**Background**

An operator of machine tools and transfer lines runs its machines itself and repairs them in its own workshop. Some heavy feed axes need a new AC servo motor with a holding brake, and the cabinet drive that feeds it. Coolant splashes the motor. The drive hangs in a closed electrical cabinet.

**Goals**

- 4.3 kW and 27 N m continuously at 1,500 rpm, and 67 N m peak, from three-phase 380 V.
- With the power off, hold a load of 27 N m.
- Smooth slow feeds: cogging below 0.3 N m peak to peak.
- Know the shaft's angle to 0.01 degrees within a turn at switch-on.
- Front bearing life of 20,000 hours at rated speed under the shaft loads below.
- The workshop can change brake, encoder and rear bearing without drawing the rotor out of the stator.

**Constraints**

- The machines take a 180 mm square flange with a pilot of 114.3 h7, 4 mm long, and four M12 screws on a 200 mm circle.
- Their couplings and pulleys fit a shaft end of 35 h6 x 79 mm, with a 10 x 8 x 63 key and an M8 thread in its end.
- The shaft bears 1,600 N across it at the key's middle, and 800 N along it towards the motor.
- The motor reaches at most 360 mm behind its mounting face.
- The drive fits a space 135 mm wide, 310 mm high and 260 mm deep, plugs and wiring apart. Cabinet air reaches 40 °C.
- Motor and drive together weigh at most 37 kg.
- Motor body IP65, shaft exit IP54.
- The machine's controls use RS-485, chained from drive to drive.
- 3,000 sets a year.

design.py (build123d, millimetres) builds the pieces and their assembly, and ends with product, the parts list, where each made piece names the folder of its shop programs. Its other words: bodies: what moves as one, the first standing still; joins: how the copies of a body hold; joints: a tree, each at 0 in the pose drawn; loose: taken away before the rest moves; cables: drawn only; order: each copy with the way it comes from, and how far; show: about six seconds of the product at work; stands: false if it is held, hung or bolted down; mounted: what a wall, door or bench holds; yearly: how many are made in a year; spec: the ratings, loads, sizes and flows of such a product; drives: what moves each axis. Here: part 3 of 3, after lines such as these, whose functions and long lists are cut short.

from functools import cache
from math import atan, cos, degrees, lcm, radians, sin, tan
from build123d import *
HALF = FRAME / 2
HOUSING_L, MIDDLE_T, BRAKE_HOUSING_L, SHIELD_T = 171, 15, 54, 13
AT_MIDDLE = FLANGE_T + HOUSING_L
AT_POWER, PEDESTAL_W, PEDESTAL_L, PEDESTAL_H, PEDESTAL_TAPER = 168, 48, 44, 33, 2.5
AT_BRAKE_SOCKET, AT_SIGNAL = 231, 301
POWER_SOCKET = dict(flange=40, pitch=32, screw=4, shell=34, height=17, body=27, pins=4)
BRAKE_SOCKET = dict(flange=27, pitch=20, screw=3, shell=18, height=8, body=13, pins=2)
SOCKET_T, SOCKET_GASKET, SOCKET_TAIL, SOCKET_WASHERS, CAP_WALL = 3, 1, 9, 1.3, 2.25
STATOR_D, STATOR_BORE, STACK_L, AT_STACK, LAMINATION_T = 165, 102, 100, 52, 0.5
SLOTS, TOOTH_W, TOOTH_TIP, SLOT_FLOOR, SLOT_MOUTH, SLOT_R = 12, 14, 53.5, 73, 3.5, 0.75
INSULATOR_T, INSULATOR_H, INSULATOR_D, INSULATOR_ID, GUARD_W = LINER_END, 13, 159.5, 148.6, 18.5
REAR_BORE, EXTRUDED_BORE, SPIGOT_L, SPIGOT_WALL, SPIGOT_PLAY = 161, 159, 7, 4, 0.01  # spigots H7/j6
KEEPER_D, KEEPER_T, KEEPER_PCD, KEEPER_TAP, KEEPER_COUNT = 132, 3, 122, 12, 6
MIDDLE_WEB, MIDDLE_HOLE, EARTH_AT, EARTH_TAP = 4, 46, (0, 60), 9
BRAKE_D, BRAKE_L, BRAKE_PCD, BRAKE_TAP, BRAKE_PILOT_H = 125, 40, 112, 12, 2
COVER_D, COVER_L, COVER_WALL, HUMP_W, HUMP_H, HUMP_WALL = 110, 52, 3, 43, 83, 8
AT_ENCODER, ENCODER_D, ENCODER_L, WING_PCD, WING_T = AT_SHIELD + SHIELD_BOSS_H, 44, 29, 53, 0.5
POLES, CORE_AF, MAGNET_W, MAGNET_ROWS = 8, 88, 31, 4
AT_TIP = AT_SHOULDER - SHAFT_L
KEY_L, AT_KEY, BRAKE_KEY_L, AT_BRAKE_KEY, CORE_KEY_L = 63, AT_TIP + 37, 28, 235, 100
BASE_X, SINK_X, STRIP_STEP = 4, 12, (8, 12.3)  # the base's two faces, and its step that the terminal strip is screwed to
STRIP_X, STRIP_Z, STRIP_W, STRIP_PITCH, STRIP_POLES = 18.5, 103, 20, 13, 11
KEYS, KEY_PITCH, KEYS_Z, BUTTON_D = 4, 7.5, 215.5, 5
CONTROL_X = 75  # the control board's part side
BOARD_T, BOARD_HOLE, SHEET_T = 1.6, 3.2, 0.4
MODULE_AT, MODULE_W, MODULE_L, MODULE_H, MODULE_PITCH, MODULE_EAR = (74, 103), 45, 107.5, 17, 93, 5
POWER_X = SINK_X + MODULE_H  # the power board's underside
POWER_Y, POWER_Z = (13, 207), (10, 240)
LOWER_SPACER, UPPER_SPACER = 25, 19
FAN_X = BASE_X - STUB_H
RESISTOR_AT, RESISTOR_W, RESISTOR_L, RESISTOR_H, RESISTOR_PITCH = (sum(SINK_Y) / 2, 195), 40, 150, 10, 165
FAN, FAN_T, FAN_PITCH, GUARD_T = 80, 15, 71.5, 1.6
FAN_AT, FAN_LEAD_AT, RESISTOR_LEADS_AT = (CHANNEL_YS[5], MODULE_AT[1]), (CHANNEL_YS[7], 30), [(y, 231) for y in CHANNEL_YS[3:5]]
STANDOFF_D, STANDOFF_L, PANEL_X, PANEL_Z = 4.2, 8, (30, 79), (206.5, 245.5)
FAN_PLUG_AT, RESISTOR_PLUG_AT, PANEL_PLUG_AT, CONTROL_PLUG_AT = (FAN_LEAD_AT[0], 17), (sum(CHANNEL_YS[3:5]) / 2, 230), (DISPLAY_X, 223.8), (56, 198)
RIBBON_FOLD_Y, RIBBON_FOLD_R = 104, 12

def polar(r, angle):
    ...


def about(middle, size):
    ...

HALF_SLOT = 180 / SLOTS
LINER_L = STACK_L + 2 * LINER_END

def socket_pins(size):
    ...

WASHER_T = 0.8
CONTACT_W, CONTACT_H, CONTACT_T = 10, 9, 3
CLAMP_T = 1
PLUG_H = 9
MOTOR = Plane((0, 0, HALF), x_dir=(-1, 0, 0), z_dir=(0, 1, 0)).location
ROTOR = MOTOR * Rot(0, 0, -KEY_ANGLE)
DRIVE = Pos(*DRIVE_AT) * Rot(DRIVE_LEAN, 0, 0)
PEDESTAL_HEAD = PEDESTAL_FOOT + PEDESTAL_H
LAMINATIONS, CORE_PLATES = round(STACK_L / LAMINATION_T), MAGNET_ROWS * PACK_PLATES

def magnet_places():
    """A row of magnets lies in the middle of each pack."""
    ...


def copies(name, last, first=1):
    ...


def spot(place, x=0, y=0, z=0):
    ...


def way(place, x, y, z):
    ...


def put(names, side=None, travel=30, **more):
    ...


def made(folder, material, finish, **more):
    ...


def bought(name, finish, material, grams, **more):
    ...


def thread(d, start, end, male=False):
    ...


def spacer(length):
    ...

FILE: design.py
def cable(d, colour, place, *points):
    """Points are (x, y, z) in the place's frame; any of them may also give the lead's direction."""
    return {"d": d, "finish": colour, "through": [["frame", spot(place, *p[:3]), *([way(place, *p[3:])] if p[3:] else [])] for p in points]}


COIL_END = AT_STACK + STACK_L + INSULATOR_T + 7
TAIL_Y = PEDESTAL_HEAD + SOCKET_GASKET - SOCKET_TAIL


def coil_lead(k, side):
    """Where coil k starts (-1) or ends (1)."""
    return *polar(63, 60 + 2 * HALF_SLOT * k + 5 * side), COIL_END


def coil_link(first, second, radius, rise, side=-1):
    start, turn = 60 + 2 * HALF_SLOT * first, 2 * HALF_SLOT * (second - first)
    between = [(*polar(radius, start + turn * f), COIL_END + rise) for f in ((0.25, 0.5, 0.75) if second - first > 1 else (0.65,))]
    return cable(2, "copper", MOTOR, coil_lead(first, 1), *between, coil_lead(second, side))


def to_power_socket(colour, pin, *points):
    x, z = socket_pins(POWER_SOCKET)[pin]
    return cable(2.8, colour, MOTOR, *points, (x, HALF - 4, AT_POWER + z, 0, 1, 0), (x, TAIL_Y, AT_POWER + z, 0, 1, 0))


def brake_lead(pin_x):
    """Out round the brake's rim and back, each lead on its own side."""
    side, r = pin_x / abs(pin_x), BRAKE_D / 2 + 8
    bight = [(side * x, y, AT_BRAKE_SOCKET - ahead) for angle, ahead in ((70, 12), (40, 11), (32, 0), (42, -10), (72, -4)) for x, y in [polar(r, angle)]]
    return cable(1.6, "white rubber", MOTOR, (3 * pin_x, BRAKE_D / 2 - 0.7, AT_BRAKE_SOCKET - 12, 0, 1, 0), *bight,
                 (pin_x, HALF + SOCKET_GASKET - SOCKET_TAIL, AT_BRAKE_SOCKET, 0, 1, 0))

def fin_lead(colour, start, port, edge, plug, up):
    """Up (1) or down (-1) a channel from the height start, through its bush, and round the power board's edge to its plug."""
    y, z = port
    return cable(2.5, colour, DRIVE, (FAN_X - 3, y, start, 0, 0, up), (BASE_X - 2, y, z, 1, 0, 0), (SINK_X + 2, y, z, 1, 0, 0), (22, y, (z + edge) / 2 + 2 * up, 0, 0, up),
                 (POWER_X + 1, plug[0], edge + 4.5 * up, 1, 0, 0), (50, plug[0], edge), (PLUG_X, *plug, -1, 0, 0))


def panel_wire(s):
    """A wire of the display's ribbon, folded above the control board, and too short to reach the fuse or the bus capacitors.
    It is plugged in through the cover's open left side, with the cover drawn half off."""
    (x, z), (y, socket_z), lane = PANEL_PLUG_AT, CONTROL_PLUG_AT, 68 + s
    return cable(1.2, "grey rubber", DRIVE, (x + s, STANDOFF_L + BOARD_T + PLUG_H, z, 0, 1, 0), (lane, 75, 234, 0, 1, 0), (lane, RIBBON_FOLD_Y, 236, 0, 1, 0),
                 (lane, RIBBON_FOLD_Y + RIBBON_FOLD_R, 224, 0, 0, -1), (lane, RIBBON_FOLD_Y, 212, 0, -1, 0), (lane - 3, y + 30, 213, 0, -1, 0),
                 (61, y + s, 205, 0, 0, -1), (CONTROL_X - PLUG_H, y + s, socket_z, 1, 0, 0))


FRONT_WAY, REAR_WAY, UP, DOWN = [0, -1, 0], [0, 1, 0], [0, 0, 1], [0, 0, -1]
RIGHT, LEFT, AHEAD, BEHIND = way(DRIVE, 1, 0, 0), way(DRIVE, -1, 0, 0), way(DRIVE, 0, -1, 0), way(DRIVE, 0, 1, 0)
ABOVE, BELOW, KEY_WAY = way(DRIVE, 0, 0, 1), way(DRIVE, 0, 0, -1), way(ROTOR, 0, 1, 0)
STATOR, CORE, MAGNETS = copies("Stator lamination", LAMINATIONS), copies("Rotor lamination", CORE_PLATES), copies("Magnet", POLES * MAGNET_ROWS)
COILS, LINERS, WEDGES, CONTACTS = copies("Coil", SLOTS), copies("Slot liner", SLOTS), copies("Slot wedge", SLOTS), copies("Terminal contact", STRIP_POLES)
BLACK, BLACK_PLASTIC, BLACK_STEEL, SCREW_STEEL = "#101012 paint", "#141416 plastic", "blackened steel", "cold-heading steel C10C"
FRONT_BEARING_NAME, REAR_BEARING_NAME = "ball bearing 6308-2RS 40 x 90 x 23", "ball bearing 6206-2RS 30 x 62 x 16"
BRAKE_NAME, ENCODER_NAME = "spring-applied holding brake 32 N m, 24 V 26 W", "absolute encoder 17 bit, RS-485, 5 V 0.6 W, taper bore 9.25"
FAN_NAME, STRIP_NAME = "brushless fan motor with impeller 80 x 80 x 15, 12 V 3 W", "barrier terminal strip, 11 poles, pitch 13, with two feet, 600 V 40 A"
LINK_NAME, JACK_NAME, DISPLAY_NAME = "insulated terminal link, pitch 13, 30 A", "twin RJ45 socket 8P8C, shielded, right angle, RJHSE-5380-02", "LED display, 5 digits of 7 segments, common cathode"
DSUB_A_NAME, DSUB_E_NAME = "D-sub socket DA-26 high density, right angle", "D-sub socket DE-15 high density, right angle"
PLUG_X = POWER_X + BOARD_T + PLUG_H
LOCKED = [("Keeper screw", KEEPER_COUNT, "Front flange-1"), ("Brake screw", 4, "Middle plate-1"), ("Wing screw", 2, "Rear shield-1"), ("Encoder screw", 1, "Shaft-1")]

product = {
    "name": "AC servo motor, 180 mm frame with brake, and drive",
    "yearly": 3000,
    "pieces": {
        "Front flange": made("front_flange", "aluminium A356", "aluminium", inside=BLACK),
        "Stator housing": made("stator_housing", "aluminium 6063-T6", BLACK),
        "Middle plate": made("middle_plate", "aluminium A380", BLACK),
        "Brake housing": made("brake_housing", "aluminium 6063-T6", BLACK),
        "Rear shield": made("rear_shield", "aluminium A380", BLACK),
        "Encoder cover": made("encoder_cover", "aluminium A380", BLACK),
        "Cover gasket": made("cover_gasket", "rubber NBR", "black rubber"),
        "Pedestal": made("pedestal", "aluminium A380", BLACK),
        "Pedestal gasket": made("pedestal_gasket", "rubber NBR", "black rubber"),
        "Rating label": made("rating_label", "PET", "#d4d8de plastic"),
        "Bearing keeper": made("bearing_keeper", "mild steel S235", "zinc steel"),
        "Stator lamination": made("stator_lamination", "electrical steel M400-50A", "steel"),
        "Slot liner": made("slot_liner", "PET", "#e9e4d0 plastic"),
        "Slot wedge": made("slot_wedge", "PA6-GF30 V0", "#e6dcc0 plastic"),
        "End insulator": made("end_insulator", "PA6-GF30 V0", "#e6dcc0 plastic"),
        "Shaft": made("shaft", "steel C45", "steel"),
        "Rotor lamination": made("rotor_lamination", "steel DC01", "steel"),
        "Magnet sleeve": made("magnet_sleeve", "stainless steel 304", "stainless steel"),
        "End ring": made("end_ring", "aluminium 6061-T6", "aluminium"),
        "Shaft protector": made("shaft_protector", "LDPE", "#dfe5ea plastic", flexible=True),
        "Heat sink": made("heat_sink", "aluminium 6063-T6", "#141416 anodised aluminium"),
        "Drive cover": made("drive_cover", "steel DC01", "#24262c paint"),
        "Mounting plate": made("mounting_plate", "steel DC01", BLACK),
        "Front overlay": made("front_overlay", "PET", "#22252e plastic"),
        "Drive label": made("drive_label", "PET", "white plastic"),
        "Insulating sheet": made("insulating_sheet", "PC V0", BLACK_PLASTIC),
        "Power board": made("power_board", "FR4", "green"),
        "Control board": made("control_board", "FR4", "green"),
        "Display board": made("display_board", "FR4", "green"),
        "Coil": bought("enamelled copper wire 1.06 grade 2, class F, 38 turns of two", "copper", "copper", 165),
        "Magnet": bought("NdFeB magnet N38SH, loaf 31 x 25 x 5.7, nickel plated", "nickel", "NdFeB", 28),
        "Front bearing outer": bought(FRONT_BEARING_NAME, "steel", "bearing steel 100Cr6", 450),
        "Front bearing inner": bought(FRONT_BEARING_NAME, "steel", "bearing steel 100Cr6", 185),
        "Rear bearing outer": bought(REAR_BEARING_NAME, "steel", "bearing steel 100Cr6", 140),
        "Rear bearing inner": bought(REAR_BEARING_NAME, "steel", "bearing steel 100Cr6", 60),
        "Shaft seal": bought("radial shaft seal TC 40 x 60 x 7 NBR", "black rubber", "rubber NBR", 18),
        "Circlip": bought("circlip DIN 471 40 x 1.75", BLACK_STEEL, "spring steel", 6, flexible=True),
        "Wave spring": bought("wave spring washer 51 x 61 x 0.5, free 3.5, 170 N at 1.5", BLACK_STEEL, "spring steel", 3),
        "Front O-ring": {"bought": "ORING 162x2", "material": "rubber NBR"},
        "Rear O-ring": {"bought": "ORING 158x2", "material": "rubber NBR"},
        "Shaft key": bought("parallel key DIN 6885 A 10 x 8 x 63", "steel", "steel C45", 38),
        "Brake key": bought("parallel key DIN 6885 A 10 x 8 x 28", "steel", "steel C45", 16),
        "Core key": bought("parallel key DIN 6885 A 10 x 8 x 100", "steel", "steel C45", 61),
        "Brake body": bought(BRAKE_NAME, "zinc steel", "mild steel S235", 2450),
        "Brake rotor": bought(BRAKE_NAME, BLACK_STEEL, "steel C45", 400),
        "Encoder body": bought(ENCODER_NAME, BLACK_PLASTIC, "PBT-GF30", 60),
        "Encoder shaft": bought(ENCODER_NAME, "steel", "stainless steel 303", 18),
        "Power socket": bought("circular flange socket YD32, 4 poles, 500 V 30 A, IP65", BLACK, "zinc", 75),
        "Signal socket": bought("circular flange socket YD28, 7 poles, 10 A, IP65", BLACK, "zinc", 52),
        "Brake socket": bought("circular flange socket XS16, 2 poles, 5 A, IP65", BLACK, "zinc", 20),
        "Power cap": bought("tethered dust cap with flange gasket for YD32", "black rubber", "rubber NBR", 10),
        "Signal cap": bought("tethered dust cap with flange gasket for YD28", "black rubber", "rubber NBR", 8),
        "Brake socket gasket": bought("flange gasket for XS16", "black rubber", "rubber NBR", 0.6),
        "Earth lug": bought("crimp ring lug M4, 2.5 mm2", "tin", "copper", 1),
        "Flange screw": {"bought": "ISO4762 M8x25", "finish": BLACK_STEEL},
        "Tie screw": {"bought": "ISO4762 M8x90", "finish": BLACK_STEEL},
        "Keeper screw": {"bought": "ISO7380 M4x12", "finish": BLACK_STEEL},
        "Brake screw": {"bought": "ISO4762 M6x50", "finish": BLACK_STEEL},
        "Cover screw": {"bought": "ISO4762 M4x12", "finish": BLACK_STEEL},
        "Encoder screw": {"bought": "ISO4762 M4x16", "finish": BLACK_STEEL},
        "Wing screw": {"bought": "ISO7045 M3x6"},
        "Pedestal screw": bought("pan head screw M4 x 45 with captive spring and plain washers", "zinc steel", SCREW_STEEL, 5, threads=[thread(4, 0, SOCKET_WASHERS - 45, True)]),
        "Socket screw": bought("pan head screw M3 x 10 with captive spring and plain washers", "zinc steel", SCREW_STEEL, 1, threads=[thread(3, 0, SOCKET_WASHERS - 10, True)]),
        "Cover shim": bought("shim ring DIN 988 4 x 8 x 1.2", "steel", "steel DC01", 0.35),
        "Earth screw": bought("pan head screw M4 x 8 with captive toothed washer", "zinc steel", SCREW_STEEL, 1.9, threads=[thread(4, 0, WASHER_T - 8, True)]),
        "Case screw": bought("button screw with serrated flange, ISO 7380-2 M3 x 8", BLACK_STEEL, SCREW_STEEL, 0.7, threads=[thread(3, 0, -8, True)]),
        "Plate screw": bought("button screw with serrated flange, ISO 7380-2 M4 x 8", BLACK_STEEL, SCREW_STEEL, 1.4, threads=[thread(4, 0, -8, True)]),
        "Stay nut": {"bought": "CLINCH M3"},
        "Fan screw": {"bought": "ISO7380 M4x40", "finish": BLACK_STEEL},
        "Module screw": {"bought": "ISO7045 M5x12"},
        "Resistor screw": {"bought": "ISO7045 M4x30"},
        "Strip screw": {"bought": "ISO7045 M4x16"},
        "Fin spacer": bought("spacer sleeve 4.2 x 6 x 18", "nickel", "brass C360", 2.2),
        "Board screw": {"bought": "ISO7045 M3x6"},
        "Standoff": {"bought": "STANDOFF M3x8"},
        "Board spacer": spacer(MODULE_H),
        "Lower spacer": spacer(LOWER_SPACER),
        "Upper spacer": spacer(UPPER_SPACER),
        "Power module": bought("IGBT module 1200 V 40 A with rectifier, chopper and thermistor, Econo 2", "#e8e6e0 plastic", "PBT-GF30", 180),
        "Braking resistor": bought("aluminium-clad braking resistor 50 ohm 100 W with thermal fuse", "aluminium", "aluminium 6063-T6", 150),
        "Fan frame": bought(FAN_NAME, BLACK_PLASTIC, "PBT-GF30", 45),
        "Fan impeller": bought(FAN_NAME, BLACK_PLASTIC, "PBT-GF30", 17),
        "Fan guard": bought("wire finger guard for an 80 mm fan", BLACK_STEEL, "mild steel S235", 16),
        "Lead bush": bought("slit rubber cable bush, hole 9.5, bore 2.6, 8 long", "black rubber", "rubber NBR", 1),
        "Terminal strip": bought(STRIP_NAME, BLACK_PLASTIC, "PBT-GF30 V0", 60),
        "Terminal contact": bought(STRIP_NAME, "nickel", "brass C260", 2.6, threads=[thread(4, 0, -CONTACT_T)]),
        "Terminal screw": bought("terminal screw M4 x 8 with captive square clamp", "nickel", SCREW_STEEL, 2, threads=[thread(4, 0, CLAMP_T - 8, True)]),
        "Link blade": bought(LINK_NAME, "nickel", "brass C260", 1.7),
        "Link sleeve": bought(LINK_NAME, "#d3171f plastic", "PVC", 0.4),
        "Bus socket": bought(JACK_NAME, "nickel", "PBT-GF30", 7),
        "Bus socket insert": bought(JACK_NAME, BLACK_PLASTIC, "PBT-GF30", 0.3),
        "Control socket shell": bought(DSUB_A_NAME, "nickel", "steel DC01", 6),
        "Control socket": bought(DSUB_A_NAME, BLACK_PLASTIC, "PBT-GF30", 7),
        "Feedback socket shell": bought(DSUB_E_NAME, "nickel", "steel DC01", 5),
        "Feedback socket": bought(DSUB_E_NAME, BLACK_PLASTIC, "PBT-GF30", 5),
        "Display": bought(DISPLAY_NAME, "#a9abb2 plastic", "PC", 2.5),
        "Display mask": bought(DISPLAY_NAME, "#45464f plastic", "PC", 0.4),
        "Button": bought("tactile switch 6 x 6 x 10 with round cap, 12 V 50 mA", BLACK_PLASTIC, "PA6", 0.4),
        "Charge lamp": bought("LED red in an angle holder with a 3 mm light pipe 14 long, 2 V 5 mA", "#6a5f66 plastic", "PC", 0.4),
        "Stacking header": bought("stacking pin header 2 x 13, pitch 2.54, 40 high", BLACK_PLASTIC, "PBT-GF30", 5),
        "Stacking socket": bought("socket strip 2 x 13, pitch 2.54", BLACK_PLASTIC, "PBT-GF30", 2),
        "Fan plug": bought("keyed connector XH, 2 poles, 3 A, header and plug", "white plastic", "PA6", 0.5),
        "Resistor plug": bought("keyed connector, 2 poles, pitch 10, 1000 V 16 A, header and plug", "white plastic", "PA6", 2),
        "Panel plug": bought("keyed connector XH, 6 poles, 3 A, header and plug", "white plastic", "PA6", 1),
    },
    "bodies": {
        "frame": ["Front flange-1"],
        "rotor": ["Shaft-1", *CORE, *MAGNETS, "Magnet sleeve-1", "End ring-1", "End ring-2", "Shaft key-1", "Brake key-1", "Core key-1", "Circlip-1",
                  "Front bearing inner-1", "Rear bearing inner-1", "Brake rotor-1", "Encoder shaft-1", "Encoder screw-1"],
        "protector": ["Shaft protector-1"],
        "impeller": ["Fan impeller-1"],
    },
    "joins": [
        # the sheets are stacked on a mandrel and three pins, pressed at 8 MPa, and laser-welded along the six grooves
        *[[name, following, "weld"] for name, following in zip(STATOR, STATOR[1:])],
        *[[name, "Stator housing-1", "press"] for name in STATOR],
        # the coils are wound over both insulators; the wedged stator is dipped in class F varnish and baked, which bonds all that lies in a slot
        *[[name, liner, "glue"] for names in (COILS[-2:] + COILS[:-2], WEDGES) for name, liner in zip(names, LINERS)],
        *[[name, "End insulator-1", "tie"] for name in COILS],
        *[[name, "End insulator-2", "tie"] for name in COILS],
        *[[name, "Shaft-1", "glue"] for name in CORE],
        *[[name, CORE[(2 * (k // POLES) + 1) * CORE_PLATES // (2 * MAGNET_ROWS)], "glue"] for k, name in enumerate(MAGNETS)],
        *[["Magnet sleeve-1", name, "glue"] for name in MAGNETS],
        # thread locker
        *[[name, into, "glue"] for screw, count, into in LOCKED for name in copies(screw, count)],
        *[[name, "Shaft-1", "press"] for name in ("End ring-1", "End ring-2", "Front bearing inner-1", "Rear bearing inner-1", "Shaft key-1", "Brake key-1", "Core key-1")],
        ["Shaft seal-1", "Front flange-1", "press"],
        *[[name, "Heat sink-1", "press"] for name in copies("Lead bush", 3)],
        ["Display mask-1", "Display-1", "glue"],
        ["Rating label-1", "Stator housing-1", "glue"],
        ["Front overlay-1", "Drive cover-1", "glue"],
        ["Drive label-1", "Drive cover-1", "glue"],
        *[[name, "Drive cover-1", "press"] for name in copies("Standoff", 4)],
        ["Stay nut-1", "Mounting plate-1", "press"],
        *[[name, "Power board-1", "solder"] for name in (*CONTACTS, "Power module-1", "Charge lamp-1", "Stacking header-1", "Fan plug-1", "Resistor plug-1")],
        *[[name, "Control board-1", "solder"] for name in ("Bus socket-1", "Control socket-1", "Feedback socket-1", "Stacking socket-1", "Panel plug-1")],
        *[[name, "Display board-1", "solder"] for name in ("Display-1", *copies("Button", KEYS), "Panel plug-2")],
    ],
    "joints": [
        {"name": "shaft", "type": "hinge", "on": "frame", "moves": "rotor", "at": spot(MOTOR), "axis": FRONT_WAY},
        {"name": "protector", "type": "slide", "on": "rotor", "moves": "protector", "at": spot(MOTOR, z=AT_TIP), "axis": FRONT_WAY, "range": [0, 100], "loose": True},
        {"name": "fan", "type": "hinge", "on": "frame", "moves": "impeller", "at": spot(DRIVE, FAN_X, *FAN_AT), "axis": LEFT},
    ],
    # The motor gives 2.7 N m an ampere; at 1,500 rpm it asks 290 V for rated torque and 345 V for peak torque, of the drive's 380.
    "drives": [
        {"joint": "shaft", "by": ["Coil-1", "Magnet-1"], "rated": 27, "peak": 67, "speed": 9000, "brake": True},
        {"joint": "fan", "by": ["Fan frame-1", "Fan impeller-1"], "rated": 0.006, "peak": 0.01, "speed": 18000},
    ],
    # Mains: 3 x 380 V, 12 A, at L1 L2 L3 of the strip, through the machine's 20 A breaker and contactor; earth on the heat sink's two screws.
    # Bus: 540 V from the module's rectifier, on 840 uF; it feeds the charge lamp itself. Motor: U V W of the strip, 10 A rated and 25 A peak, to the power socket and its three leads.
    # 12 V, 1.25 A, from the bus converter behind its fuse: fan, precharge relay, Hall sensors, gate supplies.
    # 5 V, 1 A, and 3.3 V from that: control, the couplers for bus voltage, temperature and trip, display, and the encoder by CN2 and the signal socket.
    # Brake: 24 V, 1.1 A, from the machine to the brake socket, by a relay of the machine that CN1's brake output pulls in.
    # Stop: the machine's button opens the contactor, the brake's relay and CN1's enable input, which blocks the gates; the brake closes by its springs.
    # Trip: 60 A in the bus shunt, or 43 A in any of the three phases, sets a latch that blocks all seven gates within 6 us.
    # Earth: the sockets' shells reach the heat sink by the control board's two front posts, and the control circuit's 0 V by a rear one.
    # The cables between motor, drive and machine are sold apart. The encoder's lead (two screened pairs) and the fan's (two cores) are each drawn as one
    "cables": [
        # the leads to the sockets lie in bights, so that a socket can be lifted and soldered
        to_power_socket("red rubber", 3, coil_lead(0, -1), (42, 44, AT_POWER + 8), (32, 50, AT_POWER + 17), (18, 64, AT_POWER + 10)),
        to_power_socket("yellow rubber", 0, coil_lead(1, -1), (6, 54, AT_POWER + 4), (13, 50, AT_POWER + 16), (11, 66, AT_POWER + 14)),
        to_power_socket("blue rubber", 2, coil_lead(2, -1), (-33, 51, AT_POWER + 8), (-26, 54, AT_POWER + 17), (-14, 66, AT_POWER + 8)),
        to_power_socket("green rubber", 1, (0, EARTH_AT[1] + 12, AT_MIDDLE - SPIGOT_L - 2.4), (-9, 72, AT_POWER + 9)),
        *[coil_link(k, k + 3, 58 + 5 * (k % 3), 7) for k in range(SLOTS - 3)],
        *[coil_link(k, k + 1, 56, 4, 1) for k in (SLOTS - 3, SLOTS - 2)],  # star point
        *[brake_lead(x) for x, _ in socket_pins(BRAKE_SOCKET)],
        # once round the encoder, so that it can be plugged in before the cover goes on
        cable(4, "grey rubber", MOTOR, (0, ENCODER_D / 2 + 4, AT_SIGNAL, 0, 1, 0), *[(*polar(40, 65 - 50 * k), AT_SIGNAL - 6 + 2 * k) for k in range(7)],
              (0, HUMP_H - 18, AT_SIGNAL, 0, 1, 0), (0, HUMP_H + SOCKET_GASKET - SOCKET_TAIL, AT_SIGNAL, 0, 1, 0)),
        fin_lead("black rubber", FAN_AT[1] - FAN / 2, FAN_LEAD_AT, POWER_Z[0], FAN_PLUG_AT, -1),
        *[fin_lead("white rubber", RESISTOR_AT[1] + RESISTOR_W / 2, port, POWER_Z[1], (y, RESISTOR_PLUG_AT[1]), 1)
          for port, y in zip(RESISTOR_LEADS_AT, about(RESISTOR_PLUG_AT[0], 10))],
        *[panel_wire(2.5 * (k - 2.5)) for k in range(6)],
    ],
    "order": [
        {"group": "stator pack", "steps": [put(STATOR[0]), *[put(name, REAR_WAY, 5) for name in STATOR[1:]]]},
        {"group": "stator", "steps": [
            put("@stator pack"), put(LINERS, REAR_WAY, LINER_L + 5), put("End insulator-1", FRONT_WAY), put("End insulator-2", REAR_WAY),
            put(COILS, in_place="wound"), put(WEDGES, FRONT_WAY, LINER_L + INSULATOR_H)]},
        {"group": "wound housing", "steps": [put("Stator housing-1"), put("@stator", FRONT_WAY, HOUSING_L)]},
        # the second end ring comes last, and closes on the stack however long that is
        {"group": "rotor", "steps": [
            put("Shaft-1"), put("End ring-1", REAR_WAY, 260), put("Core key-1", KEY_WAY), *[put(name, REAR_WAY, 260) for name in CORE],
            *[put(name, way(place, 1, 0, 0), 10) for name, place in zip(MAGNETS, magnet_places())],
            put("Magnet sleeve-1", REAR_WAY, 260), put("End ring-2", REAR_WAY, 260), put("Brake key-1", KEY_WAY)]},
        {"group": "middle plate", "steps": [
            put("Middle plate-1"), put("Rear O-ring-1", FRONT_WAY), put("Rear O-ring-2", REAR_WAY), put("Earth lug-1", FRONT_WAY), put("Earth screw-1", FRONT_WAY)]},
        {"group": "rear shield", "steps": [put("Rear shield-1"), put("Rear O-ring-3", FRONT_WAY), put("Wave spring-1", FRONT_WAY)]},
        # a cap's gasket goes over the socket's tail, and its tether is then bent up and over
        {"group": "power socket", "steps": [put("Power socket-1"), put("Power cap-1", in_place="opened")]},
        {"group": "signal socket", "steps": [put("Signal socket-1"), put("Signal cap-1", in_place="opened")]},
        {"group": "encoder cover", "steps": [put("Encoder cover-1"), put("@signal socket", UP), put(copies("Socket screw", 4), UP, 40)]},
        {"group": "cover gasket", "steps": [put("Cover gasket-1"), put(copies("Cover shim", 4), REAR_WAY)]},
        # both bearings are pressed on by their inner rings, the front one with a tube through the flange's bore
        put("Front flange-1"),
        put(["Front bearing outer-1", "Front bearing inner-1"], REAR_WAY), put("Bearing keeper-1", REAR_WAY), put(copies("Keeper screw", KEEPER_COUNT), REAR_WAY),
        put("Front O-ring-1", REAR_WAY), put("@rotor", REAR_WAY, 130), put("Circlip-1", FRONT_WAY, 100), put("Shaft seal-1", FRONT_WAY, 100),
        put("@wound housing", REAR_WAY, 290), put(copies("Flange screw", 8), FRONT_WAY, 40),
        # the brake is fitted in the open; its housing and the shield slide on and off over it and the floating bearing
        put("@middle plate", REAR_WAY, 130), put(["Brake body-1", "Brake rotor-1"], REAR_WAY, 100), put(copies("Brake screw", 4), REAR_WAY, 60),
        put(["Rear bearing outer-1", "Rear bearing inner-1"], REAR_WAY, 50),
        put("Brake housing-1", REAR_WAY, 100), put("@rear shield", REAR_WAY, 100), put(copies("Tie screw", 8), REAR_WAY, 110),
        put(["Encoder body-1", "Encoder shaft-1"], REAR_WAY), put("Encoder screw-1", REAR_WAY), put(copies("Wing screw", 2), REAR_WAY, 40),
        put("@cover gasket", REAR_WAY, 50), put("@encoder cover", REAR_WAY, 50), put(copies("Cover screw", 4), REAR_WAY, 60),
        put("Brake socket gasket-1", UP), put("Brake socket-1", UP), put(copies("Socket screw", 8, 5), UP, 40),
        put("Pedestal gasket-1", UP), put("Pedestal-1", UP), put("@power socket", UP), put(copies("Pedestal screw", 4), UP, 70),
        put("Rating label-1", UP), put("Shaft key-1", KEY_WAY), put("Shaft protector-1", FRONT_WAY, 100),
        {"group": "power board", "steps": [
            put("Power board-1"), put(["Terminal strip-1", *CONTACTS], LEFT), put(["Charge lamp-1", "Stacking header-1", "Fan plug-1", "Resistor plug-1"], RIGHT)]},
        {"group": "control board", "steps": [
            put("Control board-1"), *[put(names, LEFT) for names in (
                ["Bus socket-1", *copies("Bus socket insert", 2)], ["Control socket-1", "Control socket shell-1"],
                ["Feedback socket-1", "Feedback socket shell-1"], ["Stacking socket-1", "Panel plug-1"])]]},
        {"group": "display board", "steps": [
            put("Display board-1"), put(["Display-1", "Display mask-1"], AHEAD), put(copies("Button", KEYS), AHEAD), put("Panel plug-2", BEHIND)]},
        {"group": "cover", "steps": [
            put("Drive cover-1"), put(copies("Standoff", 4), AHEAD), put("Front overlay-1", AHEAD), put("Drive label-1", RIGHT),
            put("@display board", BEHIND, 220), put(copies("Board screw", 11, 8), BEHIND, 220)]},
        {"group": "mounting plate", "steps": [put("Mounting plate-1"), put("Stay nut-1", ABOVE)]},
        # module and resistor lie on thermal paste, which is left out
        {"group": "drive", "steps": [
            put("Heat sink-1"), put(["Power module-1", *copies("Lead bush", 3)], RIGHT), put(copies("Module screw", 2), RIGHT),
            put(copies("Fin spacer", 6), LEFT), put("Braking resistor-1", LEFT), put(copies("Resistor screw", 2), LEFT, 40),
            put(["Fan frame-1", "Fan impeller-1"], LEFT), put("Fan guard-1", LEFT), put(copies("Fan screw", 4), LEFT, 50),
            put(copies("Board spacer", 7), RIGHT), put("@power board", RIGHT), put(copies("Strip screw", 2), RIGHT),
            put(copies("Board screw", 3), RIGHT), put(copies("Lower spacer", 4), RIGHT),
            put("Insulating sheet-1", RIGHT), put(copies("Upper spacer", 4), RIGHT), put("@control board", RIGHT), put(copies("Board screw", 7, 4), RIGHT),
            put("@mounting plate", BEHIND), put(copies("Plate screw", 3), BEHIND),
            put("@cover", AHEAD, 240), put(copies("Case screw", 2), ABOVE), put(copies("Case screw", 5, 3), BELOW),
            *[put([f"Link blade-{k}", f"Link sleeve-{k}"], AHEAD) for k in range(1, 5)], put(copies("Terminal screw", STRIP_POLES), AHEAD),
            put(copies("Earth screw", 3, 2), AHEAD)]},
        put("@drive", RIGHT),
    ],
    "show": [
        {"move": {"protector": 100}, "seconds": 1},
        {"move": {"shaft": 90, "fan": 720}, "seconds": 0.7},
        {"move": {"shaft": -90, "fan": 1440}, "seconds": 0.8},
        {"move": {"shaft": 1080, "fan": 3960}, "seconds": 2.5, "steady": True},
        {"move": {"shaft": 720, "fan": 5040}, "seconds": 1},
    ],
    "stands": False,
    "mounted": ["Front flange-1", "Mounting plate-1"],
    "spec": {
        "grams": 33000, "volts": 380, "watts": 4300,
        "ip": 20,  # the motor's body is IP65 and its shaft IP54; the drive's case is IP20, and its open terminal strip needs a closed cabinet
        "mates": [["Front flange-1", "PCD 200"]],
        "loads": [{"on": "Shaft-1", "newtons": 1600, "way": DOWN, "at": spot(MOTOR, z=AT_KEY)}, {"on": "Shaft-1", "newtons": 800, "way": REAR_WAY, "at": spot(MOTOR, z=AT_TIP)},
                  {"joint": "shaft", "newton_metres": 67}],
    },
}
